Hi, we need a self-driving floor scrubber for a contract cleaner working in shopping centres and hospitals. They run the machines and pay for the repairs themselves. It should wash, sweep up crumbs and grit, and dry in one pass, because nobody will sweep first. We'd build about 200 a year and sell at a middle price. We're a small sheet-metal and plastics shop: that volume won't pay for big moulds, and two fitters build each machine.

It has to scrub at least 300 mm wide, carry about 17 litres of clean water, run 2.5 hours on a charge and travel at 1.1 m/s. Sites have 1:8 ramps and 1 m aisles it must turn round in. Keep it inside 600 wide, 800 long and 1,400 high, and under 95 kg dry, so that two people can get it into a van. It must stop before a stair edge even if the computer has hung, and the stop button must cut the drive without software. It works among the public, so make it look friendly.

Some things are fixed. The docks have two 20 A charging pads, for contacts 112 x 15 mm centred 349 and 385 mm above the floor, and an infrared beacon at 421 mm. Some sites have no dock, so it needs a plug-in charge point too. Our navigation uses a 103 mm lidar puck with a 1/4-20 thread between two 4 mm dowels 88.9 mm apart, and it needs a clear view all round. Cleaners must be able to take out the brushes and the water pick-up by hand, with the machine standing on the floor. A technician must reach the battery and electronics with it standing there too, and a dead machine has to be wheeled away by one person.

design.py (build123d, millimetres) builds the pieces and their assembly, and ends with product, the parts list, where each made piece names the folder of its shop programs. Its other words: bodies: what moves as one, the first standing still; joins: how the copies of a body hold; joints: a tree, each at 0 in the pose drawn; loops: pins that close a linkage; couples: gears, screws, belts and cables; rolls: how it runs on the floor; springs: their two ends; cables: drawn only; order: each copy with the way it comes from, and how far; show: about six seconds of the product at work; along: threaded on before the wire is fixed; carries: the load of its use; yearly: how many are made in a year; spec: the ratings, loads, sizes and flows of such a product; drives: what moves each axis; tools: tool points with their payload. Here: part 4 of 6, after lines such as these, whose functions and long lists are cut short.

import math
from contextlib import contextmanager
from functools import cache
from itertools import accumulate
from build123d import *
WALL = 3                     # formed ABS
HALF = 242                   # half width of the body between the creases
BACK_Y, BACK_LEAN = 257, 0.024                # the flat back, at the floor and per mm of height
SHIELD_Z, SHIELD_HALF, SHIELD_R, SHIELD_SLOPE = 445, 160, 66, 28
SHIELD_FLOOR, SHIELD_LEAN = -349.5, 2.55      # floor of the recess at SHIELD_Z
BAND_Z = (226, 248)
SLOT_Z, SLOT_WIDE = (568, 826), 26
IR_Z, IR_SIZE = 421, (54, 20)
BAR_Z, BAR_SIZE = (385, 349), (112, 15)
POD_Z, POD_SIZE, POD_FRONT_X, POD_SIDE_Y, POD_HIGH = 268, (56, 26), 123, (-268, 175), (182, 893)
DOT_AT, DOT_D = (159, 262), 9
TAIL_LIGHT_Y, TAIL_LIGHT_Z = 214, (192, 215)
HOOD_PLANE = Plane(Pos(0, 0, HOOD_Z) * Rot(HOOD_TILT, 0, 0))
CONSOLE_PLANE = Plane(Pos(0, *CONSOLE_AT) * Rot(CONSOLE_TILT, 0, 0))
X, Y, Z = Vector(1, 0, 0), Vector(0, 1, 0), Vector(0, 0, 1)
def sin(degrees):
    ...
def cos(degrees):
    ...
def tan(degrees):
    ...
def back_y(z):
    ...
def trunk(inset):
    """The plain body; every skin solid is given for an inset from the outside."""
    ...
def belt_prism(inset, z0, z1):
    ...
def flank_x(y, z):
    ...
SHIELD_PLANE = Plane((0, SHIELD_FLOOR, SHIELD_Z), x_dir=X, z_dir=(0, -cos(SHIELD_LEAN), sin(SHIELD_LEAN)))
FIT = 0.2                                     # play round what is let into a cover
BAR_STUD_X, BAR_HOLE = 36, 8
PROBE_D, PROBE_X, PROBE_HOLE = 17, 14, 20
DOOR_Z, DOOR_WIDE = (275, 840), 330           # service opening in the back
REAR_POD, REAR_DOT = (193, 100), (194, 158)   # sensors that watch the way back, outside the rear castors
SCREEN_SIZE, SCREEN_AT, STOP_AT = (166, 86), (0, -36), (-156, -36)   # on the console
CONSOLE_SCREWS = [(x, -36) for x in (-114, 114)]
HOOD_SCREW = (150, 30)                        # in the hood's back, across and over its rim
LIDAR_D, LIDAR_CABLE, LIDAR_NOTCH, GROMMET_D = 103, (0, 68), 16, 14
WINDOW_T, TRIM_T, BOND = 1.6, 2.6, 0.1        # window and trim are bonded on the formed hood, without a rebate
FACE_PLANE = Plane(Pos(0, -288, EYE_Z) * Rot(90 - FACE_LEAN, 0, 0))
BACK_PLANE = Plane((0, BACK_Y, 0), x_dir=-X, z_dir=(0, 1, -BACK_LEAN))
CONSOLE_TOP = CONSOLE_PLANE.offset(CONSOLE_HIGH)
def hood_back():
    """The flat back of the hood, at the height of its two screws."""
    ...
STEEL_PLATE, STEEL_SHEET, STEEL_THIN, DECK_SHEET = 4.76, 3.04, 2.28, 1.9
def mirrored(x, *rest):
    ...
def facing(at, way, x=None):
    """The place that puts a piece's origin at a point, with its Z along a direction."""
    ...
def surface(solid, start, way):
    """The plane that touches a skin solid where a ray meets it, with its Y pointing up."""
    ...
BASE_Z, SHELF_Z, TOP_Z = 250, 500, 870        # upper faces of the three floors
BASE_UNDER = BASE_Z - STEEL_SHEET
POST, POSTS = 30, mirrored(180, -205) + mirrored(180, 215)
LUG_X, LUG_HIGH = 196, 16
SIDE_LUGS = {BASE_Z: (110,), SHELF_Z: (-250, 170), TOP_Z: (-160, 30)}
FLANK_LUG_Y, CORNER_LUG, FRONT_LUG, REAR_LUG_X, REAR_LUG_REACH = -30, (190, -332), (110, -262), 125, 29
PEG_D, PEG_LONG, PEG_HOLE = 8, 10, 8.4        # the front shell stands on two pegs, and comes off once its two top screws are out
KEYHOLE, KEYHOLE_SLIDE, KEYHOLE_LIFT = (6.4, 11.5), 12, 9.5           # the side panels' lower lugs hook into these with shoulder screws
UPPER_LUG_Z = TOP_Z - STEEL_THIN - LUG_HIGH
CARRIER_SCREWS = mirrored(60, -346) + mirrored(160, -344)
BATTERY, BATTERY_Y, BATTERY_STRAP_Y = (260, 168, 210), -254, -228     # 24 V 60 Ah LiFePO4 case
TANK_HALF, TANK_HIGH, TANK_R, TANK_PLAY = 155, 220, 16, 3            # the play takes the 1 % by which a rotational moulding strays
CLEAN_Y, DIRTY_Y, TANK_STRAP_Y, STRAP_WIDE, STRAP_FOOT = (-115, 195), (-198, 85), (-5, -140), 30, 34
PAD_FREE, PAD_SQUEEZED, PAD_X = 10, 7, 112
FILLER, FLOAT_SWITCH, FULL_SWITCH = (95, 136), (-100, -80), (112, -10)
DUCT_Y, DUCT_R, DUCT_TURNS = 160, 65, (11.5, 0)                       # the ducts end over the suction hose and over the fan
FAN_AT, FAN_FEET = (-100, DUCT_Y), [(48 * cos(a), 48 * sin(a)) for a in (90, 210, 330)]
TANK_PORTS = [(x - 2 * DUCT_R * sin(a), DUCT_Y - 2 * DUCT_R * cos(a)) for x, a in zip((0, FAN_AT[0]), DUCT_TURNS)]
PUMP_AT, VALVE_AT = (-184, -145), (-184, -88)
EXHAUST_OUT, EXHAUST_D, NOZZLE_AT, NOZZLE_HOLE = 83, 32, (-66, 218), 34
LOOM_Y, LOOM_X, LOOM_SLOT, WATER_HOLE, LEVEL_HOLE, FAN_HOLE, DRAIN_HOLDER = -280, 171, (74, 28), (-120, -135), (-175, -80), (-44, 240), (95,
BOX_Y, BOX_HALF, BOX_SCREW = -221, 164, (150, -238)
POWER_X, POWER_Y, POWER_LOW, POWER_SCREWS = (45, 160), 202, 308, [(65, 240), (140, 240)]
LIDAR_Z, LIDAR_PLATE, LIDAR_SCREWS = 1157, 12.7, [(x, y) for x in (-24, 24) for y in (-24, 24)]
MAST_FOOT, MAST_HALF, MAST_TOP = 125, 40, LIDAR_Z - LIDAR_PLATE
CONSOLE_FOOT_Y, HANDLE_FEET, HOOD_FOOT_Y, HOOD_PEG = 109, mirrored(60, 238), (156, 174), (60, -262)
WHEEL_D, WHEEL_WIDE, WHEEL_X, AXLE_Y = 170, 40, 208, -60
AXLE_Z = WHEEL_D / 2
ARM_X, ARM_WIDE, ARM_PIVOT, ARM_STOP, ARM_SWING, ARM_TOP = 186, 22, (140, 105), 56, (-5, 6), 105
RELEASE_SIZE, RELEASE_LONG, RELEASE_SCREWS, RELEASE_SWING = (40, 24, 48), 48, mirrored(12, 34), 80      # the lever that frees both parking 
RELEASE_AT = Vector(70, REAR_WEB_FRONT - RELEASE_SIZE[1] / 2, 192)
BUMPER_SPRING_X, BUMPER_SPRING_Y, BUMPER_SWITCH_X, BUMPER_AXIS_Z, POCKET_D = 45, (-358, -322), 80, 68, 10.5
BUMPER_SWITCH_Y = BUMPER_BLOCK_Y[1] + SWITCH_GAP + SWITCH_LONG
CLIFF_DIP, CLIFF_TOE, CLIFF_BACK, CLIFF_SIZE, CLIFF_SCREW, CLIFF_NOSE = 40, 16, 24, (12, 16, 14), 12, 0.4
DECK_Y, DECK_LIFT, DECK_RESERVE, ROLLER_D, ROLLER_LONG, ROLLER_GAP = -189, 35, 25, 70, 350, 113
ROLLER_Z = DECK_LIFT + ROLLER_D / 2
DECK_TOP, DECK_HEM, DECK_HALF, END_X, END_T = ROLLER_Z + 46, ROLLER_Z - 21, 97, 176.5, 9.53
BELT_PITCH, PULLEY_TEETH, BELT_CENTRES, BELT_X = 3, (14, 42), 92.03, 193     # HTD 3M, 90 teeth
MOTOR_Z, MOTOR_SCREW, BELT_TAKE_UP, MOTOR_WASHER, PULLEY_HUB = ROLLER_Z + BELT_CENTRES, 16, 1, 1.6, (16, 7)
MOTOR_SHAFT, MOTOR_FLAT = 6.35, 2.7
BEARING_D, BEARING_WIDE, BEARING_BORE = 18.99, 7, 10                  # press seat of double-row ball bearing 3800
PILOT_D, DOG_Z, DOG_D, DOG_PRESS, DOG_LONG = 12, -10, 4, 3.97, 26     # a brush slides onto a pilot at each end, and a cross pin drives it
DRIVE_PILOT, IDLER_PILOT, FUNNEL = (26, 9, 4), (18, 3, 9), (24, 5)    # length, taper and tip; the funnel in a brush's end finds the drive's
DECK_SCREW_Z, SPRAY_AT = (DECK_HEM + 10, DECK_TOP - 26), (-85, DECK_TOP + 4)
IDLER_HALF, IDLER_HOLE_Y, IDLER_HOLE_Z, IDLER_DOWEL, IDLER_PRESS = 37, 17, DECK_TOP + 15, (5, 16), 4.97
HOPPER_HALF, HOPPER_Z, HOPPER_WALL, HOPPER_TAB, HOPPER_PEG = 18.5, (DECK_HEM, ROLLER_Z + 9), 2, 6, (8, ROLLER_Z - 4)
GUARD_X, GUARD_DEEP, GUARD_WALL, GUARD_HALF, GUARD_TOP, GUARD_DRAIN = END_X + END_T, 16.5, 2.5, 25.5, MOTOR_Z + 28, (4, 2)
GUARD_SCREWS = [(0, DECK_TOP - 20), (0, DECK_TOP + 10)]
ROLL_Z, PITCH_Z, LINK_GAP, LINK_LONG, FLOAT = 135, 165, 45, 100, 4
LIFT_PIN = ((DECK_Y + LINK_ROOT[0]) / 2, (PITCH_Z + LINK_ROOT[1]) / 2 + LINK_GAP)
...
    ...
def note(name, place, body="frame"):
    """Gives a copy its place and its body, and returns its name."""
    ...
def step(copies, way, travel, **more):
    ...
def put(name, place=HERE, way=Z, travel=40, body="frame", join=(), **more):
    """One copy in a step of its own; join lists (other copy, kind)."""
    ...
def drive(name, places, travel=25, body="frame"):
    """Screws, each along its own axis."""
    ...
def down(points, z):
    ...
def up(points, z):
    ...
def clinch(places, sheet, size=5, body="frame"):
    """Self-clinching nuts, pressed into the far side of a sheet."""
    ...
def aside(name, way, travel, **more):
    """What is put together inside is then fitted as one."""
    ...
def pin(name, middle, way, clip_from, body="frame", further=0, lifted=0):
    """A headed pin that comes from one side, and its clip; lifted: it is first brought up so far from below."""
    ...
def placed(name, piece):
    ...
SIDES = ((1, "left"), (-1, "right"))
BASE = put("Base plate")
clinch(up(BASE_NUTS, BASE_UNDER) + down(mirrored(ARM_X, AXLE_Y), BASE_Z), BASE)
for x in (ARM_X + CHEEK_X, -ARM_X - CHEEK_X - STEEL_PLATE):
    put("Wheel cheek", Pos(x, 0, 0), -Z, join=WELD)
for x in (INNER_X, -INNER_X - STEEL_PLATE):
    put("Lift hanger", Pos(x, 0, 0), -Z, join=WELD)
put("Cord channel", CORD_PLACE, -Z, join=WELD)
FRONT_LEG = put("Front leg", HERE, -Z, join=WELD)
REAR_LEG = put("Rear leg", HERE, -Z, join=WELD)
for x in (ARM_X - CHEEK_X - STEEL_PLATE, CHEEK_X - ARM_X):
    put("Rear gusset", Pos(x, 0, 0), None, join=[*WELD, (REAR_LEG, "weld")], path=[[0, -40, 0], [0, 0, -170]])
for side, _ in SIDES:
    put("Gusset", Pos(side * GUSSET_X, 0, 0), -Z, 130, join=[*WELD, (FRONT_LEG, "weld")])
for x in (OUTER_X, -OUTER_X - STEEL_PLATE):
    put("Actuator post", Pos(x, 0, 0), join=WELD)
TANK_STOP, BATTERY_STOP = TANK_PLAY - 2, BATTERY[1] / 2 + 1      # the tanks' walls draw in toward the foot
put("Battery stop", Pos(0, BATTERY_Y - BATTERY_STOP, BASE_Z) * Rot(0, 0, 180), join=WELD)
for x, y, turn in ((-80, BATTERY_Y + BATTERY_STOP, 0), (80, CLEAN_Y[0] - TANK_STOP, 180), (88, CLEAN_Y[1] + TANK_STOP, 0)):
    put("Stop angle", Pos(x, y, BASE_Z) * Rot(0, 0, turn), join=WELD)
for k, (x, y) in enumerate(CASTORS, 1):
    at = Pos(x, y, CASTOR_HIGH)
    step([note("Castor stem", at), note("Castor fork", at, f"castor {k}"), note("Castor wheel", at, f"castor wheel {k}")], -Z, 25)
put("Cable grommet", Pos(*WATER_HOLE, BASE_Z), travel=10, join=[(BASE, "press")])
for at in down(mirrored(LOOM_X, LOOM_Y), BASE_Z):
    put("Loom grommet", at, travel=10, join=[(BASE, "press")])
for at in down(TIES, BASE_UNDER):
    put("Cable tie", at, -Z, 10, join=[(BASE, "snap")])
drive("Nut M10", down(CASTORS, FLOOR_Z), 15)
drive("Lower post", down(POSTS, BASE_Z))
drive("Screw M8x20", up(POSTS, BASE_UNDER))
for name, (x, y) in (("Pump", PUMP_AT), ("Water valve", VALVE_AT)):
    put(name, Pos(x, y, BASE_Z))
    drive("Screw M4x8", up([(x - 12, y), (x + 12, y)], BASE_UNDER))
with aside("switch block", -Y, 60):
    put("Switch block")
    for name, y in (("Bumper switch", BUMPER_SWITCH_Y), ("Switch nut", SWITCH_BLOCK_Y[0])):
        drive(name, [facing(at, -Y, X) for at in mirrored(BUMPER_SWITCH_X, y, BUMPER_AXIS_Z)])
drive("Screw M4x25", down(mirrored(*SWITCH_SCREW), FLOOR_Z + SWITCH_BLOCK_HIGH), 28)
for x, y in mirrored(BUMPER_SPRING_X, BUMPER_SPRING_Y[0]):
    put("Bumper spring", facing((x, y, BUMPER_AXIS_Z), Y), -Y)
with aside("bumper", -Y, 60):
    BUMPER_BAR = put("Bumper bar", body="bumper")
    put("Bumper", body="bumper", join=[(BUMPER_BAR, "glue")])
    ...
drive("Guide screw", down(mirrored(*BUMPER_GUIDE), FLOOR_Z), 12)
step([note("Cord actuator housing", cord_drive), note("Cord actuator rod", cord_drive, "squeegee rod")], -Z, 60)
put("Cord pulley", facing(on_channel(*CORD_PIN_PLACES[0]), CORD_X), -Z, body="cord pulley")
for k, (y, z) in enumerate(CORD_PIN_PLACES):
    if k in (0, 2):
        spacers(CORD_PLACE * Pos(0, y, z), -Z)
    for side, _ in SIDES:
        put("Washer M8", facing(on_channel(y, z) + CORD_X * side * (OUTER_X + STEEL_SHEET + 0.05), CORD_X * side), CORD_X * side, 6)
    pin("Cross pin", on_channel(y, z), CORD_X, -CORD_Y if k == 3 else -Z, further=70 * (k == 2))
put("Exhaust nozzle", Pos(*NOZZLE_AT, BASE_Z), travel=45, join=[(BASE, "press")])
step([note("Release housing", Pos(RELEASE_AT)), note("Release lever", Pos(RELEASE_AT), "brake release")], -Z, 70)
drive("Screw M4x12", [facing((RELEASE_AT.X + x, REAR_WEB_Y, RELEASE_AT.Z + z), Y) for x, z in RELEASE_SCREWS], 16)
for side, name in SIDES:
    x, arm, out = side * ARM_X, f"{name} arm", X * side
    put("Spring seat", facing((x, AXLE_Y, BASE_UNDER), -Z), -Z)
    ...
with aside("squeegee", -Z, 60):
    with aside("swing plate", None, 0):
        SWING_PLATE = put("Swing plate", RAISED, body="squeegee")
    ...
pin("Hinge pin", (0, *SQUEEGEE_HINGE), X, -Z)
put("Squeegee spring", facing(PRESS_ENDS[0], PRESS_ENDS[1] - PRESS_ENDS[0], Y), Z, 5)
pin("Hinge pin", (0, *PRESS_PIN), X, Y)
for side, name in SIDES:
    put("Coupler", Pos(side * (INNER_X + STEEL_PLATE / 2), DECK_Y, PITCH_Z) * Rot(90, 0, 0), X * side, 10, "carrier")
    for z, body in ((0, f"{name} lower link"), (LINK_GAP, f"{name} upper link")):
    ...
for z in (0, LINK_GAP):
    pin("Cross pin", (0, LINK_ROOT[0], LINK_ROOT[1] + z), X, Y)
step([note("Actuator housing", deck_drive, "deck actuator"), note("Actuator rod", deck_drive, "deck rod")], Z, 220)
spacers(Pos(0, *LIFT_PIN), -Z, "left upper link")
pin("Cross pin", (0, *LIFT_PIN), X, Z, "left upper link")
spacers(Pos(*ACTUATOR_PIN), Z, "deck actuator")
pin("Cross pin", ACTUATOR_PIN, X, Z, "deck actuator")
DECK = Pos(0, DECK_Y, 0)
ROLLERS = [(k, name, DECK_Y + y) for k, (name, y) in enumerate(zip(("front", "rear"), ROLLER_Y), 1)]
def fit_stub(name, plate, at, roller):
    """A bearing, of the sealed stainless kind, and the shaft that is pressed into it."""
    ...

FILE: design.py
with aside("deck", -Z, 230):
    HOUSING = put("Deck housing", DECK, body="deck")
    for way in (1, -1):
        put("Deck lug", DECK * Pos(0, way * (BLOCK_DEEP / 2 + FIT + STEEL_PLATE / 2), 0), body="deck", join=[(HOUSING, "weld")])
    SPRAY_BAR = put("Spray bar", DECK * Pos(0, *SPRAY_AT), Z, 10, "deck", [(HOUSING, "weld")])
    put("Spray plug", DECK * facing((SPRAY_ENDS[1], *SPRAY_AT), X, Z), X, 15, "deck", [(SPRAY_BAR, "press")])      # it is expanded in the tube
    with aside("bridge", Z, 20):
        BRIDGE = put("Deck bridge", DECK, body="deck")
        for y in DOWEL_Y:
            put("Idler dowel", DECK * facing((IDLER_DOWEL[1] / 2 - END_X, y, IDLER_HOLE_Z), -X), -X, 12, "deck", [(BRIDGE, "press")])
    drive("Screw M5x10", [DECK * place for place in up(BRIDGE_SCREWS, DECK_TOP - DECK_SHEET)], body="deck")
    with aside("end plate", X, 110):
        END_PLATE = put("End plate", DECK * Pos(END_X, 0, 0), body="deck")
        for _, name, y in ROLLERS:
            axis, motor = (facing((END_X, y, z), X, Z) for z in (ROLLER_Z, MOTOR_Z))
            stub = fit_stub("Roller shaft", END_PLATE, axis, f"{name} roller")
            put("Drive pin", axis * facing((-DOG_LONG / 2, 0, DOG_Z), X), -Z, 22, f"{name} roller", [(stub, "press")])
            put("Roller pulley", axis * Pos(0, 0, BELT_X - END_X), X, 20, f"{name} roller")
            drive("Set screw M5x10", [axis * facing((BEARING_BORE / 2 + 10, 0, BELT_X - END_X), X)], 28, f"{name} roller")
            with aside(f"{name} motor", -X, 35):
                step([note("Brush motor", motor, "deck"), note("Brush motor shaft", motor, f"{name} motor")], None, 0)
                put("Motor pulley", motor * Pos(0, 0, BELT_X - END_X), X, 25, f"{name} motor")
                drive("Set screw M4x4", [motor * facing((MOTOR_FLAT + 4, 0, BELT_X - END_X + HUB_SCREW_Z), X)], 10, f"{name} motor")
            for piece, z in (("Washer M4", 0), ("Screw M4x16", MOTOR_WASHER)):
                drive(piece, [motor * Pos(*p, END_T + z) for p in MOTOR_HOLES], body="deck")
            put("Belt", axis * Pos(0, 0, BELT_X - END_X), None, body="deck", in_place="wound")      # an endless belt, walked onto its pulleys
    drive("Screw M4x8", [DECK * facing((END_X + END_T / 2, way * DECK_HALF, z), Y * way) for way in (1, -1) for z in DECK_SCREW_Z], 12, "deck")
    put("Belt guard", DECK, X, 20, "deck")
    drive("Screw M4x12", [DECK * facing((GUARD_X + GUARD_WALL, *p), X) for p in GUARD_SCREWS], 15, "deck")
    put("Gimbal", DECK, body="gimbal")
    pin("Short pin", (0, DECK_Y, ROLL_Z), -Y, Z, "deck")
for z in (0, LINK_GAP):
    pin("Cross pin", (0, DECK_Y, PITCH_Z + z), X, -Y, "carrier")


# battery, tanks and the air path
def fit_strap(name, half, high, y, z):
    pads = drive("Strap pad", down(mirrored(PAD_X, y), z + high), 10)      # laid sticky side up
    put(name, Pos(0, y, z), travel=380, join=[(pad, "glue") for pad in pads])
    drive("Screw M5x8", down(strap_screws(half, y), z + STEEL_THIN))


put("Battery", Pos(0, BATTERY_Y, BASE_Z), travel=260)
fit_strap("Battery strap", BATTERY[0] / 2, BATTERY[2], BATTERY_STRAP_Y, BASE_Z)


def fit_tank(clean, z):
    with aside("clean tank" if clean else "recovery tank", Z, 380):
        shell = put("Clean tank" if clean else "Recovery tank", Pos(0, 0, z))
        put("Filler neck" if clean else "Tank neck", Pos(0, 0, z) * neck_seat(clean).location, neck_seat(clean).z_dir, 10, join=[(shell, "weld")])
        outlet = ("Water filter", "Tank grommet") if clean else ("Drain cock", "Drain grommet")
        switch, place = ("Level switch", FLOAT_SWITCH) if clean else ("Full switch", FULL_SWITCH)
        for name, ring, at in ((switch, "Tank grommet", Pos(*place, z + TANK_HIGH)), (*outlet, facing(tank_outlet(clean) + Z * z, Y))):
            seal = put(ring, at, out_of(at), 12, join=[(shell, "press")])
            put(name, at, out_of(at), 180, join=[(seal, "press")])
    fit_strap("Tank strap", TANK_HALF, TANK_HIGH, TANK_STRAP_Y[not clean], z)
    return shell


def fit_units(units, face, way):
    for name, (size, places) in units.items():
        for x, z in places:
            put(name, facing((x, face, z), way, X), way)


fit_tank(True, BASE_Z)
drive("Stud", down(POSTS, SHELF_Z + 16.5), 40)
with aside("shelf", Z, 50):
    SHELF = put("Shelf")
    clinch(up(SHELF_NUTS, SHELF_Z - STEEL_THIN), SHELF)
    for x, y, turn in ((0, DIRTY_Y[0] - TANK_STOP, 180), (-62, DIRTY_Y[1] + TANK_STOP, 0)):
        put("Stop angle", Pos(x, y, SHELF_Z) * Rot(0, 0, turn), join=[(SHELF, "weld")])
    for at in down([LEVEL_HOLE, FAN_HOLE], SHELF_Z):
        put("Cable grommet", at, travel=10, join=[(SHELF, "press")])
    feet = [(FAN_AT[0] + x, FAN_AT[1] + y) for x, y in FAN_FEET]
    with aside("fan", Z, 30):
        FAN = put("Vacuum fan", Pos(*FAN_AT, SHELF_Z + FAN_MOUNT))
        step([note("Fan mount", p) for p in down(feet, SHELF_Z)], -Z, 15)
    drive("Screw M4x8", up(feet, SHELF_Z - STEEL_THIN))
drive("Upper post", down(POSTS, SHELF_Z))
with aside("power panel", Y, 80):
    clinch(up(POWER_SCREWS, SHELF_Z - STEEL_THIN - STEEL_SHEET), put("Power panel"))
    fit_units(POWER_UNITS, POWER_FACE, Y)
    drive("Screw M4x8", [facing(at, -Y) for at in unit_screws(POWER_UNITS, POWER_Y)])
drive("Screw M5x10", down(POWER_SCREWS, SHELF_Z))
RECOVERY = fit_tank(False, SHELF_Z)
TANK_TOP = SHELF_Z + TANK_HIGH
for k, at in enumerate(TANK_PORTS):
    seal = put("Port grommet", Pos(*at, TANK_TOP), travel=15, join=[(RECOVERY, "press")])
    cage = put("Cage", Pos(*at, TANK_TOP) * Rot(0, 0, 180 * k), travel=CAGE_DEEP + 8, join=[(seal, "press")])
    held = []
    if k:
        put("Float ball", Pos(*at, TANK_TOP - CAGE_DEEP + 2.5 + BALL_D / 2), travel=CAGE_DEEP + 8)      # lies loose, and floats up to shut the duct of a full tank
        held.append((put("Fan sleeve", Pos(*FAN_AT, SHELF_Z + FAN_MOUNT + FAN_HIGH - 15), travel=20, join=[(FAN, "press")]), "press"))
    held.append((put("Duct sleeve", Pos(*at, TANK_TOP + CAGE_COLLAR[1]), travel=30, join=[(cage, "press")]), "press"))
    put("Duct", Pos(*at, TANK_TOP) * Rot(0, 0, -DUCT_TURNS[k]), travel=28, join=held)
for name, ring, clean, z in (("Filler cap", "Cap seal", True, BASE_Z), ("Tank lid", "Lid seal", False, SHELF_Z)):
    at = Pos(0, 0, z) * neck_seat(clean).offset(NECKS[clean][1]).location
    with aside(name.lower(), out_of(at), 15):
        put(ring, at, -out_of(at), 16, join=[(put(name, at), "press")])

# electronics
with aside("electronics panel", -Y, 40):
    PANEL = put("Electronics panel")
    for x, y in BOARD_HOLES:
        put("Standoff", facing((x, BOX_Y, BOARD_Z + y), -Y), Y, 12, join=[(PANEL, "press")])
    fit_units(PANEL_UNITS, PANEL_FACE, -Y)
    drive("Screw M4x8", [facing(at, Y) for at in unit_screws(PANEL_UNITS, BOX_Y)])
    put("Control board", facing((0, BOX_Y - STANDOFF, BOARD_Z), -Y, X), -Y)
    drive("Screw M3x8", [facing((x, BOX_Y - STANDOFF - 1.6, BOARD_Z + y), -Y) for x, y in BOARD_HOLES])
drive("Screw M5x8", down(mirrored(*BOX_SCREW), SHELF_Z + STEEL_THIN))
with aside("top plate", Z, 40):
    TOP = put("Top plate")
    clinch(up(TOP_NUTS, TOP_Z - STEEL_THIN) + down(mirrored(*BOX_SCREW), TOP_Z), TOP)
    PEG_SEATS = [put("Cable grommet", at, travel=10, join=[(TOP, "press")]) for at in down(mirrored(*HOOD_PEG), TOP_Z)]
    for name, at in (("Computer", COMPUTER_AT), ("Radio", ROUTER_AT), ("Inertial sensor", IMU_AT), ("Sensor hub", HUB_AT), ("Cover hub", COVER_HUB_AT)):
        put(name, Pos(*at, TOP_Z))
    drive("Screw M4x8", up(TOP_UNIT_SCREWS, TOP_Z - STEEL_THIN))
    put("Hose holder", *up([DRAIN_HOLDER], TOP_Z - STEEL_THIN), -Z)
    drive("Screw M4x8", down([DRAIN_HOLDER], TOP_Z))
    with aside("mast", Z, 40):
        ADAPTER = put("Lidar plate", Pos(0, 0, MAST_TOP))
        for at in down(LIDAR_DOWELS, LIDAR_Z - 6):
            put("Lidar dowel", at, travel=12, join=[(ADAPTER, "press")])
        step([note("Lidar base", Pos(0, 0, LIDAR_Z)), note("Lidar window", HERE), note("Lidar cap", Pos(0, 0, LIDAR_TOP - LIDAR_CAP))], Z, 30)
        drive("Lidar screw", up([(0, 0)], MAST_TOP))
        for turn in (0, 180):
            put("Mast leg", Rot(0, 0, turn), -Z, 10)
        drive("Screw M5x14", up(LIDAR_SCREWS, MAST_TOP - STEEL_SHEET))
    for x, _ in mirrored(*HOOD_SCREW):
        with aside(f"hood bracket at {x}", Z, 40):
            clinch([Pos(x, 0, 0) * hood_back().location * facing((0, 0, -WALL - FIT - STEEL_SHEET), -Z)], put("Hood bracket", Pos(x, 0, 0)))
    for x, v in CONSOLE_SCREWS:
        with aside(f"console bracket at {x}", Z, 40):
            clinch([CONSOLE_TOP.location * facing((x, v, -WALL - FIT - STEEL_SHEET), -Z)], put("Console bracket", Pos(x, 0, 0)))
    put("Handle bracket")
    drive("Screw M5x8", down(MAST_SCREWS + CONSOLE_FEET + HANDLE_FEET + HOOD_FEET, TOP_Z + STEEL_SHEET), 12)
drive("Screw M8x20", down(POSTS, TOP_Z))
drive("Screw M5x8", up(mirrored(*BOX_SCREW), TOP_Z - 2 * STEEL_THIN))

# the covers, each fitted out on the bench; brass inserts are melted in, not pressed
with aside("skirt", -Y, 130):
    CARRIER = put("Band carrier")
    for x, y in CARRIER_SCREWS:
        put("Insert", Pos(x, y, BASE_UNDER), travel=10, join=[(CARRIER, "press")])
    for name in ("LED strip", "Skirt", "Light band"):
        put(name, HERE, -Y, 130, join=[(CARRIER, "glue")])
drive("Screw M4x8", down(CARRIER_SCREWS, BASE_Z))

BELT_SKIN = belt_prism(0, POD_Z - 20, POD_Z + 20)
FRONT_PODS = [surface(BELT_SKIN, (x, -500, POD_Z), Y) for x, _ in mirrored(POD_FRONT_X, 0)]
REAR_PODS = [Plane((x, back_y(z), z), x_dir=BACK_PLANE.y_dir, z_dir=BACK_PLANE.z_dir) for x, z in mirrored(*REAR_POD)]
DOTS = [surface(BELT_SKIN, (x, -500, z), Y).location * Rot(0, 0, side * CLIFF_TOE) for (side, _), (x, z) in zip(SIDES, mirrored(*DOT_AT))]
REAR_DOTS = [surface(trunk(0), (x, 500, z), -Y).location * Rot(0, 0, -side * CLIFF_TOE) for (side, _), (x, z) in zip(SIDES, mirrored(*REAR_DOT))]
BARS = [surface(trunk(0), (0, -500, z), Y).offset(BOND) for z in BAR_Z]
DOCK_PLANE = surface(trunk(0), (0, -500, IR_Z), Y)
SLOT_PLANE = Plane(SHIELD_PLANE.from_local_coords((0, (sum(SLOT_Z) / 2 - SHIELD_Z) / cos(SHIELD_LEAN), 0)), x_dir=X, z_dir=SHIELD_PLANE.z_dir)


def side_pods(side):
    return [surface(BELT_SKIN, (side * 400, POD_SIDE_Y[0], POD_Z), -X * side), Plane((side * HALF, POD_SIDE_Y[1], POD_Z), x_dir=Y, z_dir=X * side),
            Plane((side * flank_x(POD_HIGH[0], POD_HIGH[1] - POD_SIZE[0] / 2), *POD_HIGH), x_dir=Z, z_dir=X * side)]


def fit_pod(plane, cover):
    bezel = put("Pod", plane.location, plane.z_dir, 10, join=[(cover, "glue")])
    put("Ultrasonic sensor", plane.location, -plane.z_dir, 12, join=[(bezel, "glue")])


def plug_place(name):
    return Vector(COVER_HUB_AT[0] + COVER_SOCKETS[name], COVER_HUB_AT[1], TOP_Z + COVER_HUB_SIZE[2])


def fit_plug(name):
    put("Cover plug", Pos(plug_place(name)), travel=PLUG_DEEP + 5, join=[("Cover hub-1", "press")])


def fit_cliff(at, cover):
    seat = at * CLIFF_SEAT.location
    with aside(f"cliff sensor {len(PLACES.get('Cliff sensor', ())) + 1}", -out_of(at), 8):
        holder = put("Cliff holder", at)
        put("Cliff sensor", seat, out_of(seat), 10)
        drive("Tapping screw", [seat * Pos(0, v, 2) for v in (-CLIFF_SCREW, CLIFF_SCREW)], 12)
    JOINS.append([holder, cover, "glue"])
    put("Cliff dome", at * Pos(0, 0, CLIFF_NOSE), out_of(at), 8, join=[(holder, "glue")])


with aside("front shell", None, 0, path=[[0, 0, PEG_LONG + 1], [0, -150, 0]]):
    FRONT = put("Front shell")
    BONDED = [(FRONT, "glue")]
    for side, turned_over in ((1, HERE), (-1, Pos(0, 0, 2 * BASE_Z + LUG_HIGH) * Rot(0, 180, 0))):
        foot = put("Corner lug", turned_over, Vector(-side, 1, 0).normalized(), 20, join=BONDED)
        under = up([(side * CORNER_LUG[0], CORNER_LUG[1])], BASE_Z)
        put("Insert M5", *under, -Z, 12, join=[(foot, "press")])
        drive("Shell peg", under, 12)
    put("Left front lug", HERE, Y, 20, join=BONDED)
    put("Right front lug", HERE, Y, 20, join=BONDED)
    for plane, at in zip(FRONT_PODS, DOTS):
        fit_pod(plane, FRONT)
        fit_cliff(at, FRONT)
    put("Status light", SLOT_PLANE.location * Pos(0, -12, -WALL - GLUE) * Rot(0, 180, 0), Y, 10, join=BONDED)
    put("Slot window", SLOT_PLANE.location, -Y, 10, join=BONDED)
    put("Dock receiver", DOCK_PLANE.location * Pos(0, 0, -WALL - 0.25) * Rot(0, 180, 0), Y, 10, join=BONDED)
    put("Dock window", DOCK_PLANE.location, -Y, 10, join=BONDED)
    for plane in BARS:
        put("Bar insulator", plane.location, -Y, 10, join=BONDED)
        put("Contact bar", plane.offset(BAR_FLOOR).location, plane.z_dir, 10)
        for piece, under in (("Contact sleeve", 0), ("Ring terminal", BAR_SLEEVE[1]), ("Spring washer", BAR_SLEEVE[1] + 1), ("Screw M4x12", BAR_SLEEVE[1] + 2)):
            drive(piece, [plane.location * facing((x, 0, BAR_FLOOR - under), -Z) for x, _ in mirrored(BAR_STUD_X, 0)], 15)
    put("Camera hood", HERE, CAMERA_PLANE.z_dir, 35, join=BONDED)
    put("Depth camera", CAMERA_PLANE.offset(-1.5).location, CAMERA_PLANE.z_dir, 30)
    drive("Screw M3x8", [CAMERA_PLANE.location * facing((x, 0, -CAMERA_SIZE[2] - 4.5), -Z) for x, _ in mirrored(22.5, 0)], 10)
drive("Screw M5x25", down(mirrored(*FRONT_LUG), TOP_Z + LUG_HIGH))

FLANK, FLANK_OUT = FLANK_PLANE.location, FLANK_PLANE.z_dir

for side, name in SIDES:
    lugs = [(side * LUG_X, y, z) for z, ys in SIDE_LUGS.items() for y in ys] + [(side * LUG_X, FLANK_LUG_Y, BASE_Z)]
    with aside(f"{name} panel", None, 0, path=[[0, KEYHOLE_SLIDE, 0], [0, 0, KEYHOLE_LIFT], [side * 80, 0, 0]]):
        cover = put(f"{name.title()} panel")
        for x, y, z in lugs:
            piece, at = (f"{name.title()} flank lug", HERE) if y == FLANK_LUG_Y else ("Side lug", Pos(x, y, z) * Rot(0, 0, 90 - 90 * side))
            foot = put(piece, at, -X * side, 10, join=[(cover, "glue")])
            if z < TOP_Z:
                put("Insert M5", *up([(x, y)], z), -Z, 12, join=[(foot, "press")])
                drive("Guide screw", up([(x, y)], z), 12)
        for plane in side_pods(side):
            fit_pod(plane, cover)
        if side > 0:
            with aside("socket box", -FLANK_OUT, 20):
                SOCKET_BOX = put("Socket box", FLANK)
                HATCH_CATCH = [put("Magnet", FLANK * Pos(*MAGNET_AT, -9), FLANK_OUT, 10, join=[(SOCKET_BOX, "glue")])]
                put("Charge socket", FLANK * Pos(*SOCKET_AT, -SOCKET_DEEP), FLANK_OUT, 45)
                drive("Charge socket nut", [FLANK * facing((*SOCKET_AT, -SOCKET_DEEP - 2), -Z)], 20)
                with aside("hatch", FLANK_OUT, 15):
                    HATCH_CATCH.append(put("Magnet", FLANK * Pos(*MAGNET_AT, -6), -FLANK_OUT, 10, "hatch", [(put("Hatch", FLANK, body="hatch"), "glue")]))
                put("Hatch pin", FLANK * facing((HATCH_PIN[0], -18, HATCH_PIN[1]), Y), FLANK_PLANE.y_dir, 70, join=[(SOCKET_BOX, "glue")])
            JOINS.append([SOCKET_BOX, cover, "glue"])
        else:
            RAIL = put("Flap rail", FLAP_PLANE.location, -FLAP_PLANE.z_dir, 10, join=[(cover, "glue")])
            FLAP_CATCH = [put("Magnet", FLAP_PLANE.location * Pos(*p, -2 * WALL), -FLAP_PLANE.z_dir, 10, join=[(RAIL, "glue")]) for p in FLAP_MAGNETS]
    drive("Screw M5x25", down([at for at in lugs if at[2] == TOP_Z], TOP_Z + LUG_HIGH), 30)

BACK, BACK_OUT = BACK_PLANE.location, BACK_PLANE.z_dir
TAIL_LAMPS = [(x, back_y(z) - WALL - GLUE, z) for x, z in mirrored(190, sum(TAIL_LIGHT_Z) / 2)]
with aside("rear cover", Y, 80):
    REAR = put("Rear cover")
    BONDED = [(REAR, "glue")]
    for z, face, way in ((BASE_Z, BASE_Z, -Z), (UPPER_LUG_Z, UPPER_LUG_Z + LUG_HIGH, Z)):
        for x, y in mirrored(REAR_LUG_X, rear_lug_y(z)):
            foot = put("Rear lug", Pos(x, back_y(z) - back_y(BASE_Z), z - BASE_Z), -Y, 10, join=BONDED)
            put("Insert M5", facing((x, y, face), way), way, 12, join=[(foot, "press")])
    for (_, name), at in zip(SIDES, TAIL_LAMPS):
        put(f"{name.title()} tail light", HERE, Y, 40, join=BONDED)
        put("Tail lamp", facing(at, BACK_OUT), -Y, 8, join=BONDED)
    for plane, at in zip(REAR_PODS, REAR_DOTS):
        fit_pod(plane, REAR)
        fit_cliff(at, REAR)
    put("Door stop", BACK, -BACK_OUT, 10, join=BONDED)
    put("Door", BACK, BACK_OUT, 10, "door")
    for v in DOOR_HINGES:
        at = BACK * Pos(DOOR_WIDE / 2, v, 0)
        step([note("Fixed leaf", at), note("Door leaf", at * Rot(0, 0, 180), "door")], BACK_OUT, 10)
        for turn, body in ((0, "frame"), (180, "door")):
            drive("Screw M4x8", [at * Rot(0, 0, turn) * facing((*p, -WALL), -Z) for p in HINGE_HOLES], 10, body)
    latch = BACK * Pos(*LOCK_AT, 0)
    step([note("Latch body", latch, "door"), note("Latch knob", latch, "latch")], BACK_OUT, 30)
    drive("Latch nut", [latch * facing((0, 0, -WALL), -Z)], 20, "door")
    put("Latch cam", latch, -BACK_OUT, 15, "latch")
    drive("Screw M4x8", [latch * facing((0, 0, -17), -Z)], 12, "latch")
drive("Screw M5x10", up(mirrored(REAR_LUG_X, rear_lug_y(BASE_Z)), BASE_UNDER) + down(mirrored(REAR_LUG_X, rear_lug_y(UPPER_LUG_Z)), TOP_Z), 100)
HANDLE = BACK * Pos(0, HANDLE_AT[1] * math.hypot(1, BACK_LEAN), 0)
put("Handle", HANDLE, BACK_OUT, 10)
drive("Screw M5x16", [HANDLE * facing((x, 0, -WALL - BRACKET_GAP - STEEL_SHEET), -Z) for x, _ in mirrored(HANDLE_AT[0], 0)], 20)
fit_plug("rear cover")

FACE, FACE_OUT = FACE_PLANE.location, FACE_PLANE.z_dir
with aside("hood", Z, 260):
    HOOD = put("Hood", HOOD_PLANE.location)
    BONDED = [(HOOD, "glue")]
    put("Face window", FACE, FACE_OUT, 40, join=BONDED)
    put("Face trim", FACE, FACE_OUT, 50, join=BONDED)
    for name in ("Left eye", "Right eye"):
        put(name, FACE, -FACE_OUT, 20, join=BONDED)
    put("Eye board", FACE * Pos(0, 0, EYE_BOARD_Z - 1.6), -FACE_OUT, 10)
    drive("Tapping screw", [FACE * facing((*p, EYE_BOARD_Z - 1.6), -Z) for p in EYE_HOLES], 12)
    COLLAR = put("Lidar collar", travel=20, join=BONDED)
    put("Lidar seal", travel=20, join=[(COLLAR, "glue")])
    HOOD_FOOT = put("Hood foot", HERE, Y, 20, join=BONDED)
JOINS.extend([HOOD_FOOT, seat, "press"] for seat in PEG_SEATS)
drive("Screw M5x10", [hood_back().location * Pos(x, 0, 0) for x, _ in mirrored(*HOOD_SCREW)])
for name in ("hood", "power", "screen", "stop"):      # through the console's opening, with the console held beside it on its service loops
    fit_plug(name)

DESK, DESK_OUT = CONSOLE_TOP.location, CONSOLE_TOP.z_dir
with aside("console", HOOD_PLANE.y_dir, 200):
    CONSOLE = put("Console", CONSOLE_PLANE.location)
    put("Touch panel", DESK * Pos(*SCREEN_AT, -WALL - GLUE), -DESK_OUT, 20, join=[(CONSOLE, "glue")])
    for name, at in (("Stop button", STOP_AT), ("Power button", (-STOP_AT[0], STOP_AT[1]))):
        put(name, DESK * Pos(*at, 0), DESK_OUT, 50)
        drive(f"{name} nut", [DESK * facing((*at, -WALL), -Z)], 50)
drive("Screw M5x10", [DESK * Pos(*p, 0) for p in CONSOLE_SCREWS])

# Brushes and hopper go in through the flap: the front brush straight along its axis, the rear one past the drive wheel and then across.
# To change them the deck is let down to CHANGE_STROKE: the floor is then their cradle, the housing's wall their fence, and a push and a turn seat them.
BRUSH_WAY, IDLER_WAY = -50, {"front": 16, "rear": -52}      # from its place to the opening
for _, name, y in ROLLERS[::-1]:
    past_wheel = [[1 - DRIVE_PILOT[0], 0, 0], [0, BRUSH_WAY, 0]] * (name == "rear")
    step([note("Brush", facing((0, y, ROLLER_Z), X, Z), f"{name} roller")], None, 0, path=[*past_wheel, [-460, 0, 0]])
for _, name, y in ROLLERS[::-1]:
    with aside(f"{name} idler", None, 0, path=[[0.5 - IDLER_PILOT[0], 0, 0], [0, IDLER_WAY[name], 0], [-110, 0, 0]]):
        fit_stub("Idler shaft", put("Idler plate", Pos(-END_X, y, 0) * Rot(0, 0, 180), body="deck"), facing((-END_X, y, ROLLER_Z), -X, Z), f"{name} roller")
drive("Thumb screw M5x16", [DECK * facing((-END_X - END_T, y, IDLER_HOLE_Z), -X) for y in THUMB_Y], 18, "deck")
put("Hopper", DECK, -X, 460, "deck")
drive("Thumb screw M5x16", [DECK * facing((-END_X - HOPPER_TAB, 0, IDLER_HOLE_Z), -X)], 18, "deck")
with aside("flap", FLAP_PLANE.z_dir, 15):
    FLAP = put("Flap")
    for p, catch in zip(FLAP_MAGNETS, FLAP_CATCH):
        JOINS.append([put("Magnet", FLAP_PLANE.location * Pos(*p, -WALL), FLAP_PLANE.z_dir, 10, join=[(FLAP, "glue")]), catch, "magnet"])


# ---------------------------------------------------------------- cables and hoses
# Rails:  BAT  25.6 V from the battery through the 80 A breaker, 16 mm2; behind fuses, 10 A to the converter and 5 A to the control board
#         VM   BAT behind the contactor, whose coil runs through the power button and both contacts of the stop button; behind fuses, 30 A to the wheel driver
#              (60 A for a second), 20 A to the two brush drivers and 15 A to the fan; the auxiliary contact feeds the control board's outputs, 3 A
#         12 V from the converter, 10 A, switched by the power button's second pole: computer, and through it lidar, radio, touch panel, camera and inertial sensor
#         12 V and 3.3 V on the control board, behind the power button: lights, ultrasonic, cliff and docking sensors
#         CHARGE  contact bars and socket, 20 A, through the diode module, which keeps them dead, and a 25 A fuse to BAT
# Drivers: hub motors with their encoders and brakes: wheel driver, one hybrid lead each; brush motors with their Hall sensors: a brush driver each;
#         deck and squeegee actuators: the board's two bridges; pump, valve, contactor coil and lights: its low-side switches; fan: its own driver, speed from the board
# Inputs: stop button, level switches, the deck actuator's potentiometer, dock receiver: control board; bumper switches: the board and the wheel driver's quick-stop input;
#         the charging socket's interlock pin and the brake release's switch: the wheel driver's inhibit inputs; RS-485: level bar and ten ultrasonic sensors; CAN: board, drivers, battery gauge and computer
# Cliff sensors: each has a core and an input of its own, and gives 12 V only while it sees floor, so that a drop, a broken wire, a lost supply and a pulled plug all read as a drop.
#         Without the processor, both front ones must be on for the wheel driver's forward input and both rear ones for its reverse input; a test line blinds them before each start, and each must drop out
# Brakes: the release lever pulls both off through two Bowden cables, without power
RED, DARK, GREY, BLUE = "#c02018 plastic", "black rubber", "#8a8d90 plastic", "#3b6fb5 plastic"
BEND = 3.3       # bend radius in diameters


def lead(d, finish, *corners, bend=BEND):
    """A cable along straight runs with round corners. A body's name among the corners holds for those that follow."""
    body, points = "frame", []
    for corner in corners:
        if isinstance(corner, str):
            body = corner
        else:
            points.append((body, Vector(corner)))
    ways = [(b - a).normalized() for (_, a), (_, b) in zip(points, points[1:])]
    through = [(*points[0], ways[0])]
    for (body, p), a, b in zip(points[1:], ways, ways[1:]):
        turn, r, inward = a.get_angle(b), bend * d, (b - a * a.dot(b)).normalized()
        start, count = p - a * r * tan(turn / 2), math.ceil(turn / 31)
        through += [(body, start + (a * sin(t) + inward * (1 - cos(t))) * r, a * cos(t) + inward * sin(t)) for t in (turn * k / count for k in range(count + 1))]
    through.append((*points[-1], ways[-1]))
    through = [now for last, now in zip([None, *through], through) if not last or (now[1] - last[1]).length > 1]
    return {"d": d, "finish": finish, "through": [[body, listed(p), listed(way)] for body, p, way in through]}


def on(plane, x, y, z):
    return plane.from_local_coords((x, y, z))


def socket(name, aside=0):
    return SOCKETS[name][0] + aside, BOX_Y - STANDOFF - 8.6, BOARD_Z + SOCKETS[name][1]


def terminal(name, x, z):
    """On the face of a unit of the electronics panel."""
    return x, PANEL_FACE - PANEL_UNITS[name][0][2], z


def turn_in(end, y):
    """A lead's last corner, in front of a plug on the electronics panel."""
    return (end[0], y, end[2]), end


def plug_in(end, x, y):
    """It comes level with the plug at x, runs across, and turns in."""
    return (x, y, end[2]), *turn_in(end, y)


def power_side(name, z, way=1):
    """On the side of a unit behind the door."""
    return sum(POWER_X) / 2 + way * POWER_UNITS[name][0][0] / 2, POWER_LEAD_Y, z


def forward(name, z, x, y):
    """From a unit behind the door round the post, and along the left side to the front."""
    return power_side(name, z), (x, POWER_LEAD_Y, z), (x, y, z)


def probe(plane, end, out=0):
    """One of the two plugs on the back of an ultrasonic sensor, or a point behind it."""
    return on(plane, end * PROBE_X, 0, -WALL - 14 - out)


def cliff(at, end, out=0):
    """Likewise on a cliff sensor."""
    return (at * CLIFF_SEAT.location * Pos(0, 4 * end, CLIFF_SIZE[2] + out)).position


def hub(x, y):
    return HUB_AT[0] + x, HUB_AT[1] + y, TOP_Z + HUB_SIZE[2] / 2


def cover_hub_side(side, y):
    """Where the fixed loom leaves the cover hub."""
    return COVER_HUB_AT[0] + side * COVER_HUB_SIZE[0] / 2, COVER_HUB_AT[1] + y, TOP_Z + 18


def into_plug(name, z):
    """A cover's lead comes down into its plug from a height."""
    at = plug_place(name)
    return (at.X, at.Y, z), at + Z * PLUG_HIGH


def service_loop(name, start, far, y, z):
    """From a part of the console across the robot and back to its plug: 300 mm more than it needs, so that the console lifts off plugged in."""
    x = plug_place(name).X
    return on(CONSOLE_TOP, *start), on(CONSOLE_TOP, *start[:2], start[2] - 18), (on(CONSOLE_TOP, *start).X, y, z - 50), (far, y, z - 50), (far, y, z), (x, y, z), *into_plug(name, z)


def bowden(side, *way):
    """From the release lever along a wheel arm into the hub."""
    x, start = side * (WHEEL_X - HUB_GAP / 2), RELEASE_AT + (side * 10, -RELEASE_SIZE[1] / 2, 38)
    return lead(5, DARK, start, *way, (x, way[-1][1], way[-1][2]), "left arm" if side > 0 else "right arm", (x, way[-1][1] - 10, AXLE_Z), (x, AXLE_Y + HUB_FERRULE, AXLE_Z), bend=8)


def panel_leads(side):
    """From the hub along a side panel's three sensors; they lie outside the floors, so that the panel comes off with them."""
    front, back, high = side_pods(side)
    return [lead(3, GREY, hub(side * 35, 12), hub(side * 180, 12), probe(high, -1, 15), probe(high, -1)),
            lead(3, GREY, probe(high, 1), probe(high, 1, 12), (side * 214, 207, 907), (side * 233, 207, 850), (side * 233, 207, 310), (side * 208, 207, 285), probe(back, 1, 15), probe(back, 1)),
            lead(3, GREY, probe(back, -1), probe(back, -1, 15), (side * 210, 135, 272), (side * 210, -254, 272), probe(front, side))]


POLE_Y, POLE_Z, POWER_LEAD_Y = BATTERY_Y - 50, BASE_Z + BATTERY[2] + 4, 236
AXLE_END, MOTOR_END, SPRAY_END = ARM_X - ARM_WIDE / 2 - HUB_STUD, END_X - 95, (SPRAY_ENDS[0], DECK_Y + SPRAY_AT[0])
EXHAUST_AT, LIDAR_LEAD_Z = (FAN_AT[0], FAN_AT[1] + EXHAUST_OUT), LIDAR_Z + 4.4
DRAIN_END, FILTER_SIDE = tank_outlet(False) + (0, DRAIN_LONG, SHELF_Z), tank_outlet(True) + (-18, 23, BASE_Z)
CABLES = [
    lead(2, GREY, "squeegee arm", raised(0, EYE_BOLT_Y, LIFT_BLOCK_Z + LIFT_BLOCK_HIGH + 18), "frame", on_channel(0, CORD_Z - 6.9), on_channel(6.9, CORD_Z), "squeegee rod", on_channel(CORD_ROD_Y - 8, CORD_Z)),  # squeegee cord
    lead(40, DARK, "squeegee", raised(0, SQUEEGEE_Y, SPIGOT_TOP), raised(0, SQUEEGEE_Y, SPIGOT_TOP + 56), "frame", (0, 258, 392), (0, DUCT_Y, 590), (0, DUCT_Y, TANK_TOP - DUCT_DROP)),  # suction hose, a 2:1 stretch hose whose bow gives the squeegee its travel
    lead(EXHAUST_D, DARK, (*EXHAUST_AT, SHELF_Z + FAN_MOUNT + EXHAUST_Z), (*EXHAUST_AT, 440), (*NOZZLE_AT, 330), (*NOZZLE_AT, BASE_Z + 22)),  # exhaust hose, out through the base
    lead(28, BLUE, DRAIN_END, (DRAIN_END.X, DRAIN_HOLDER[1] + 2, DRAIN_END.Z), (*DRAIN_HOLDER, 780), (*DRAIN_HOLDER, TOP_Z - STEEL_THIN - 30), bend=3.2),  # drain hose, hung up behind the door
    lead(8, BLUE, FILTER_SIDE, (-141, FILTER_SIDE.Y, FILTER_SIDE.Z), (-178, 160, FILTER_SIDE.Z), (-178, 0, FILTER_SIDE.Z), (VALVE_AT[0], -45, BASE_Z + 16), (VALVE_AT[0], VALVE_AT[1] + 12, BASE_Z + 16)),  # filter to valve
    lead(8, BLUE, (VALVE_AT[0], VALVE_AT[1] - 12, BASE_Z + 14), (PUMP_AT[0], PUMP_AT[1] + 26, BASE_Z + 14)),  # valve to pump
    lead(8, BLUE, (PUMP_AT[0] + 26, WATER_HOLE[1], BASE_Z + 36), (*WATER_HOLE, BASE_Z + 36), (*WATER_HOLE, 215), (-64, WATER_HOLE[1], 215), "deck", (-64, -215, 215), (*SPRAY_END, 215), (*SPRAY_END, SPRAY_TOP)),  # pump to spray bar, with a loop for the lift
    lead(7.5, DARK, "left arm", (AXLE_END, AXLE_Y, AXLE_Z), (130, AXLE_Y, AXLE_Z), (130, 30, 115), "frame", (162, 30, 235), (162, -281, 235), (162, -281, 548), (5, -281, 548), terminal("Wheel driver", 5, 548)),  # left hub motor, encoder and brake
    lead(7.5, DARK, "right arm", (-AXLE_END, AXLE_Y, AXLE_Z), (-130, AXLE_Y, AXLE_Z), (-130, 30, 115), "frame", (-162, 30, 235), (-162, -281, 235), (-162, -281, 541), (-112, -281, 541), terminal("Wheel driver", -112, 541)),  # right hub motor, encoder and brake
    bowden(1, (RELEASE_AT.X + 10, 62, 200)),  # release of the left brake
    bowden(-1, (RELEASE_AT.X - 10, 150, 230), (RELEASE_AT.X - 10, 62, 175)),  # and of the right one
    lead(3, GREY, RELEASE_AT + (0, -RELEASE_SIZE[1] / 2, 43), (RELEASE_AT.X, 110, 240), (152, 60, 240), (154, -35, 229), (162.5, -60, 228), (162.5, -210, 228), (169, -287.5, 226), *plug_in(terminal("Wheel driver", 8, 540), 169, -287.5)),  # the release lever's switch
    lead(6, DARK, "deck", (MOTOR_END, DECK_Y + ROLLER_Y[0], MOTOR_Z), (60, DECK_Y + ROLLER_Y[0], MOTOR_Z), "frame", (60, -150, MOTOR_Z), (60, -150, 238), (153, -150, 238), (153, -279, 238), (153, -279, 541), (113, -279, 541), terminal("Brush driver", 113, 541)),  # front brush motor, with a loop for the lift
    lead(6, DARK, "deck", (MOTOR_END, DECK_Y + ROLLER_Y[1], MOTOR_Z), (60, DECK_Y + ROLLER_Y[1], MOTOR_Z), "frame", (60, -70, MOTOR_Z), (60, -70, 229), (155, -70, 229), (155, -225, 229), (143, -280, 229), (143, -280, 470), (143, -296, 520), (143, -296, 611), (103, -296, 611), terminal("Brush driver", 103, 611)),  # rear brush motor, likewise
    lead(7.5, RED, *forward("Breaker", POLE_Z, 224, -330), (110, -330, POLE_Z), (67, POLE_Y - 4, POLE_Z)),  # battery plus to the breaker
    lead(7.5, DARK, *forward("Fuse block", 364, 224, -338), (139, -338, 364), (139, -338, 474), (-20, -338, 474), (-55, POLE_Y - 6, POLE_Z + 1)),  # battery minus to the return bar
    lead(7.5, RED, (110, POWER_LEAD_Y, 438), (110, POWER_LEAD_Y, 428)),  # breaker to contactor
    lead(7.5, RED, (110, POWER_LEAD_Y, 380), (110, POWER_LEAD_Y, 370)),  # VM to the fuses
    lead(6, RED, (70, POWER_LEAD_Y, 438), (70, POWER_LEAD_Y, 370)),  # BAT to the fuses
    lead(7.5, RED, *forward("Fuse block", 355, 212, -289), *plug_in(terminal("Wheel driver", 5, 560), 212, -289)),  # VM and return to the wheel driver
    lead(6, RED, *forward("Fuse block", 346, 212, -296), *plug_in(terminal("Brush driver", 120, 616), 212, -296)),  # VM and return to the brush drivers
    lead(6, RED, (50, -240, 597.5), (50, -240, 606.5)),  # on to the second
    lead(6, RED, *forward("Fuse block", 338, 212, -303), (212, -303, 546), (170, -303, 546), *plug_in(terminal("Charge diode", 130, 752), 170, -303)),  # CHARGE from the diode module to its fuse
    lead(4.5, RED, *forward("Fuse block", 330, 212, -309), *plug_in(terminal("Converter", 6, 653), 212, -309)),  # BAT and return to the converter
    lead(4.5, RED, *forward("Fuse block", 322, 212, -319), (212, -319, 517), (-86, -319, 517), (-86, -254, 710), *plug_in(socket("supply"), -86, -254)),  # BAT and return to the control board
    lead(3, GREY, *forward("Contactor", 404, 217, -287), (217, -287, 621), (-61, -287, 621), (-61, -260, 730), *plug_in(socket("coil"), -61, -260)),  # contactor coil and auxiliary contact
    lead(6, RED, (60, POWER_LEAD_Y, 314), (60, POWER_LEAD_Y, 290), (*FAN_HOLE, 290), (*FAN_HOLE, 560), (FAN_AT[0] + 46 * cos(55), FAN_AT[1] + 46 * sin(55), 560)),  # VM and return to the fan
    lead(4.5, RED, (BAR_STUD_X + 4, -355, BAR_Z[0]), (151, -348, BAR_Z[0]), (151, -314, BAR_Z[0]), (151, -314, 665), (172, -314, 700), (172, -314, 770), (172, -235, 770), (138, -235, 770)),  # upper contact bar
    lead(4.5, DARK, (BAR_STUD_X + 4, -355.5, BAR_Z[1]), (180, -348, BAR_Z[1]), (180, -279, BAR_Z[1]), (180, -279, 782), (180, -235, 782), (138, -235, 782)),  # lower contact bar
    lead(6, RED, on(FLANK_PLANE, SOCKET_AT[0] - 3, SOCKET_AT[1], -SOCKET_DEEP - SOCKET_REACH), (200, -116, 210), (200, -160, 233), (200, -280, 233), *plug_in(terminal("Charge diode", 132, 781), 200, -280)),  # charging socket
    lead(3, GREY, on(FLANK_PLANE, SOCKET_AT[0] + 5, SOCKET_AT[1], -SOCKET_DEEP - SOCKET_REACH), (192, -109, 210), (192, -150, 233), (170, -278, 233), *plug_in(terminal("Wheel driver", 8, 554), 170, -278)),  # its interlock pin
    lead(4.5, RED, terminal("Converter", -57, 718), (-57, -291, 718), (-88, -291, 718), (-88, -291, 855), (-38, -291, 855), (-38, -291, 895), (-38, COMPUTER_AT[1] - 65, 895)),  # 12 V to the computer
    lead(3, GREY, (*VALVE_AT, BASE_Z + 61), (*VALVE_AT, 466), (-204, VALVE_AT[1], 466), (-204, -278, 466), *plug_in(socket("valve"), -204, -278)),  # valve
    lead(3, GREY, (*PUMP_AT, BASE_Z + 119), (*PUMP_AT, 455), (-204, PUMP_AT[1], 455), (-204, -282, 455), *plug_in(socket("pump"), -204, -282)),  # pump
    lead(3, GREY, "deck actuator", (-9, LIFT_PIN[0] - 12, 330), "frame", (-17, -164, 330), (-136, -164, 330), (-136, -164, 490), (-136, -287, 490), *plug_in(socket("deck"), -136, -287)),  # deck actuator and its potentiometer
    lead(3, GREY, on_channel(190, CORD_Z - ACTUATOR_D / 2), on_channel(190, CORD_Z - 45), (-140, 120, CORD_Z - 45), (-152, 60, 236), (-152, -279, 236), (-152, -279, 309), (-134, -295, 349), *plug_in(socket("squeegee"), -134, -295)),  # squeegee actuator
    lead(3, GREY, (FAN_AT[0] - 46, FAN_AT[1], 580), (-198, FAN_AT[1], 580), (-198, -258, 580), (-198, -258, 723), (35, -258, 723), *turn_in(socket("fan"), -258)),  # fan speed
    lead(4, GREY, (FULL_SWITCH[0], FULL_SWITCH[1] - 13, TANK_TOP + 6), (FULL_SWITCH[0], LEVEL_HOLE[1], TANK_TOP + 6), (*LEVEL_HOLE, TANK_TOP + 6), (*LEVEL_HOLE, BASE_Z + TANK_HIGH + 6), (FLOAT_SWITCH[0] - 13, FLOAT_SWITCH[1], BASE_Z + TANK_HIGH + 6)),  # level in the clean tank, chained to the recovery tank
    lead(4, GREY, (*FULL_SWITCH, TANK_TOP + 10), (*FULL_SWITCH, 790), (FULL_SWITCH[0], -80, 820), (-199, -80, 790), (-199, -258, 790), (50, -258, 790), *turn_in(socket("levels"), -258)),  # level in the recovery tank, with slack to draw the switch
    lead(3, GREY, (40, COMPUTER_AT[1] - 65, 885), (40, -278, 885), (40, -278, 850), (85, -278, 850), *plug_in(socket("computer"), 85, -278)),  # CAN to the computer
    lead(3, GREY, terminal("Wheel driver", 8, 630), (8, -265, 630), (45, -265, 630), *plug_in(socket("drivers"), 45, -265)),  # CAN, the bumper loop and the two cliff lines to the wheel driver
    lead(3, GREY, (13, -240, 585), (34, -240, 585)),  # CAN on to the brush drivers
    lead(3, GREY, (95, -240, 597.5), (95, -240, 606.5)),  # on to the second
    lead(4, GREY, (-100, POLE_Y, POLE_Z + 2), *turn_in(terminal("Wheel driver", -100, 565), POLE_Y)),  # CAN to the battery gauge
    lead(3, GREY, *service_loop("stop", (*STOP_AT, -47), 170, 232, 950)),  # stop button

    lead(3, GREY, cover_hub_side(-1, -8), (-140, 197, 888), (-175, 197, 902), (-175, -278, 902), *plug_in(socket("stop"), -175, -278)),  # on from its socket
    lead(4, GREY, *service_loop("power", (-STOP_AT[0], STOP_AT[1], -28), -170, 243, 958)),  # power button
    lead(3, GREY, cover_hub_side(1, -9), (140, 196, 888), (169, 196, 895), (169, -287, 895), *plug_in(socket("power"), 169, -287)),  # on from its socket
    lead(3, GREY, cover_hub_side(1, -3), (140, 202, 888), (176, 202, 895), (176, -287, 895), *plug_in(terminal("Converter", 8, 718), 176, -287)),  # its second pole to the converter
    lead(2.4, GREY, (-BUMPER_SWITCH_X, BUMPER_SWITCH_Y, BUMPER_AXIS_Z), (-BUMPER_SWITCH_X, -305, BUMPER_AXIS_Z), (-BUMPER_SWITCH_X, -305, 238), (-172, -305, 238), (-172, -285, 238), (-172, -285, 841), (-44, -285, 841), *turn_in(socket("bumper", -1.5), -285)),  # right bumper switch
    lead(2.4, GREY, (BUMPER_SWITCH_X, BUMPER_SWITCH_Y, BUMPER_AXIS_Z), (BUMPER_SWITCH_X, -305, BUMPER_AXIS_Z), (BUMPER_SWITCH_X, -305, 238), (176, -305, 238), (176, -284, 238), (176, -284, 841), (-41, -284, 841), *turn_in(socket("bumper", 1.5), -284)),  # left bumper switch
    lead(3, GREY, cliff(DOTS[1], 1), cliff(DOTS[1], 1, 12), (-137, -296, 460), *plug_in(socket("cliff", -2), -137, -296)),  # right front cliff sensor
    lead(3, GREY, cliff(DOTS[0], -1), cliff(DOTS[0], -1, 12), (140, -346, 325), (-141, -346, 325), (-141, -301, 460), *plug_in(socket("cliff", 2), -141, -301)),  # left front cliff sensor
    lead(4, GREY, on(SLOT_PLANE, 0, 80, -WALL - GLUE - 8), (0, -299, 775), (27, -299, 775), *plug_in(socket("lights"), 27, -299)),  # level bar
    lead(4, GREY, on(SLOT_PLANE, 0, -100, -WALL - GLUE - 8), (0, -317, 596), (-170, -317, 596), (-228, -296, 560), (-228, -296, 300), (-229, -238, 285), (-236, -238, 238), (-240.5, CARRIER_END - 2, BAND_Z[0] + 12)),  # on to the LED strip
    lead(4, GREY, on(FACE_PLANE, 0, 0, EYE_BOARD_Z - 8.6), on(FACE_PLANE, 0, 0, EYE_BOARD_Z - 40), (85, -160, 1085), (85, 120, 1085), *into_plug("hood", 985)),  # eyes, clipped under the hood's roof
    lead(4, GREY, cover_hub_side(1, 4), (140, 209, 888), (184, 209, 902), (184, -293, 902), (32, -293, 902), *plug_in(socket("eyes"), 32, -293)),  # on from their socket
    lead(5, GREY, (-190, TAIL_LAMPS[1][1] - 3, TAIL_LAMPS[1][2] + 6), (-200, 255, 250), (-200, 261, 500), (-200, 266, 870), (-200, 262, 975), (plug_place("rear cover").X, 262, 975), *into_plug("rear cover", 975)),  # the rear cover's lamps and sensors, clipped along its inside
    lead(4, GREY, cover_hub_side(-1, 0), (-140, 205, 888), (-183, 205, 902), (-183, -283, 902), (-183, -283, 848), (SOCKETS["tail"][0], -283, 848), (SOCKETS["tail"][0], -262, 825), socket("tail")),  # on from its socket: tail lamps and both cliff cores
    lead(4, GREY, (-184, TAIL_LAMPS[1][1] - 3, TAIL_LAMPS[1][2]), (-168, 254, 203.5), (-150, 254, 216), (150, 254, 216), (168, 254, 203.5), (184, TAIL_LAMPS[0][1] - 3, TAIL_LAMPS[0][2])),  # on to the second lamp, with the left cliff sensor's core
    *(lead(3, GREY, (x, y - 6, z), (x, 225, z + 10), cliff(at, 0, 24), cliff(at, 0)) for (x, y, z), at in zip(TAIL_LAMPS, REAR_DOTS)),  # on to the rear cliff sensors
    lead(4, GREY, on(DOCK_PLANE, 32, 5, -11), (146, -348, 425), (146, -314, 425), *plug_in(socket("dock"), 146, -314)),  # dock receiver
    lead(3, GREY, hub(28, -22), (28, 60, 882), (142, 60, 882), (142, -287, 882), *plug_in(socket("sonar"), 142, -287)),  # RS-485 to the sensor hub
    lead(3, GREY, hub(-28, -22), hub(-28, -70), (-150, 60, 902), (-150, -288, 902), (-150, -288, 700), (-152, -345, 340), (-137, -347, POD_Z), probe(FRONT_PODS[1], -1)),  # ultrasonic sensors of the front shell
    lead(3, GREY, probe(FRONT_PODS[1], 1), probe(FRONT_PODS[1], 1, 12), probe(FRONT_PODS[0], -1, 12), probe(FRONT_PODS[0], -1)),  # on to the second
    lead(3, GREY, hub(-25, HUB_SIZE[1] / 2), hub(-25, COVER_HUB_AT[1] - COVER_HUB_SIZE[1] / 2 - HUB_AT[1])),  # those of the rear cover, through its socket
    lead(3, GREY, (-196, TAIL_LAMPS[1][1] - 3, TAIL_LAMPS[1][2]), (-214, 250, 200), (-214, 228, 114), probe(REAR_PODS[1], 1, 14), probe(REAR_PODS[1], 1)),  # on to the right one
    lead(3, GREY, probe(REAR_PODS[1], -1), probe(REAR_PODS[1], -1, 14), (-215, 228, 86), (-215, 250, 70), (-165, 252, 66), (-140, 253, 210), (140, 253, 210), (165, 252, 66), (215, 250, 70), (215, 228, 86), probe(REAR_PODS[0], -1, 14), probe(REAR_PODS[0], -1)),  # over the arch to the left one
    *panel_leads(1), *panel_leads(-1),  # those of the side panels
    lead(4.5, DARK, (0, LIDAR_D / 2, LIDAR_LEAD_Z), (0, LIDAR_CABLE[1] + 1, LIDAR_LEAD_Z), (0, LIDAR_CABLE[1] + 1, 900), (0, COMPUTER_AT[1] + 65, 900)),  # lidar
    lead(4.5, DARK, on(CAMERA_PLANE, 0, 0, -CAMERA_SIZE[2] - 1.5), on(CAMERA_PLANE, 0, 0, -CAMERA_SIZE[2] - 25), (0, COMPUTER_AT[1] - 65, 902)),  # depth camera
    lead(4.5, DARK, *service_loop("screen", (SCREEN_AT[0] - 45, SCREEN_AT[1], -WALL - GLUE - 14), 185, 254, 968)),  # touch panel
    lead(4.5, DARK, (55, COVER_HUB_AT[1] - COVER_HUB_SIZE[1] / 2, 888), (55, 120, 900), (55, COMPUTER_AT[1] + 65, 900)),  # on from its socket
    lead(4.5, DARK, (ROUTER_AT[0] + 45, ROUTER_AT[1] + 22, 885), (-60, ROUTER_AT[1] + 22, 885), (-60, COMPUTER_AT[1] + 65, 885)),  # radio
    lead(3, DARK, (-10, IMU_AT[1] - 18, 880), (-10, COMPUTER_AT[1] + 65, 880)),  # inertial sensor
]


if __name__ == "__main__":
    assembly = Compound(children=[
        *placed("Base plate", make_base_plate()),  # Base plate
        *placed("Front leg", make_front_leg()),  # Front leg
        *placed("Rear leg", make_rear_leg()),  # Rear leg
        *placed("Gusset", make_gusset()),  # Gusset
        *placed("Rear gusset", make_rear_gusset()),  # Rear gusset
        *placed("Wheel cheek", make_wheel_cheek()),  # Wheel cheek
        *placed("Lift hanger", make_lift_hanger()),  # Lift hanger
        *placed("Actuator post", make_actuator_post()),  # Actuator post
        *placed("Cord channel", make_cord_channel()),  # Cord channel
        *placed("Stop angle", make_stop_angle()),  # Stop angle
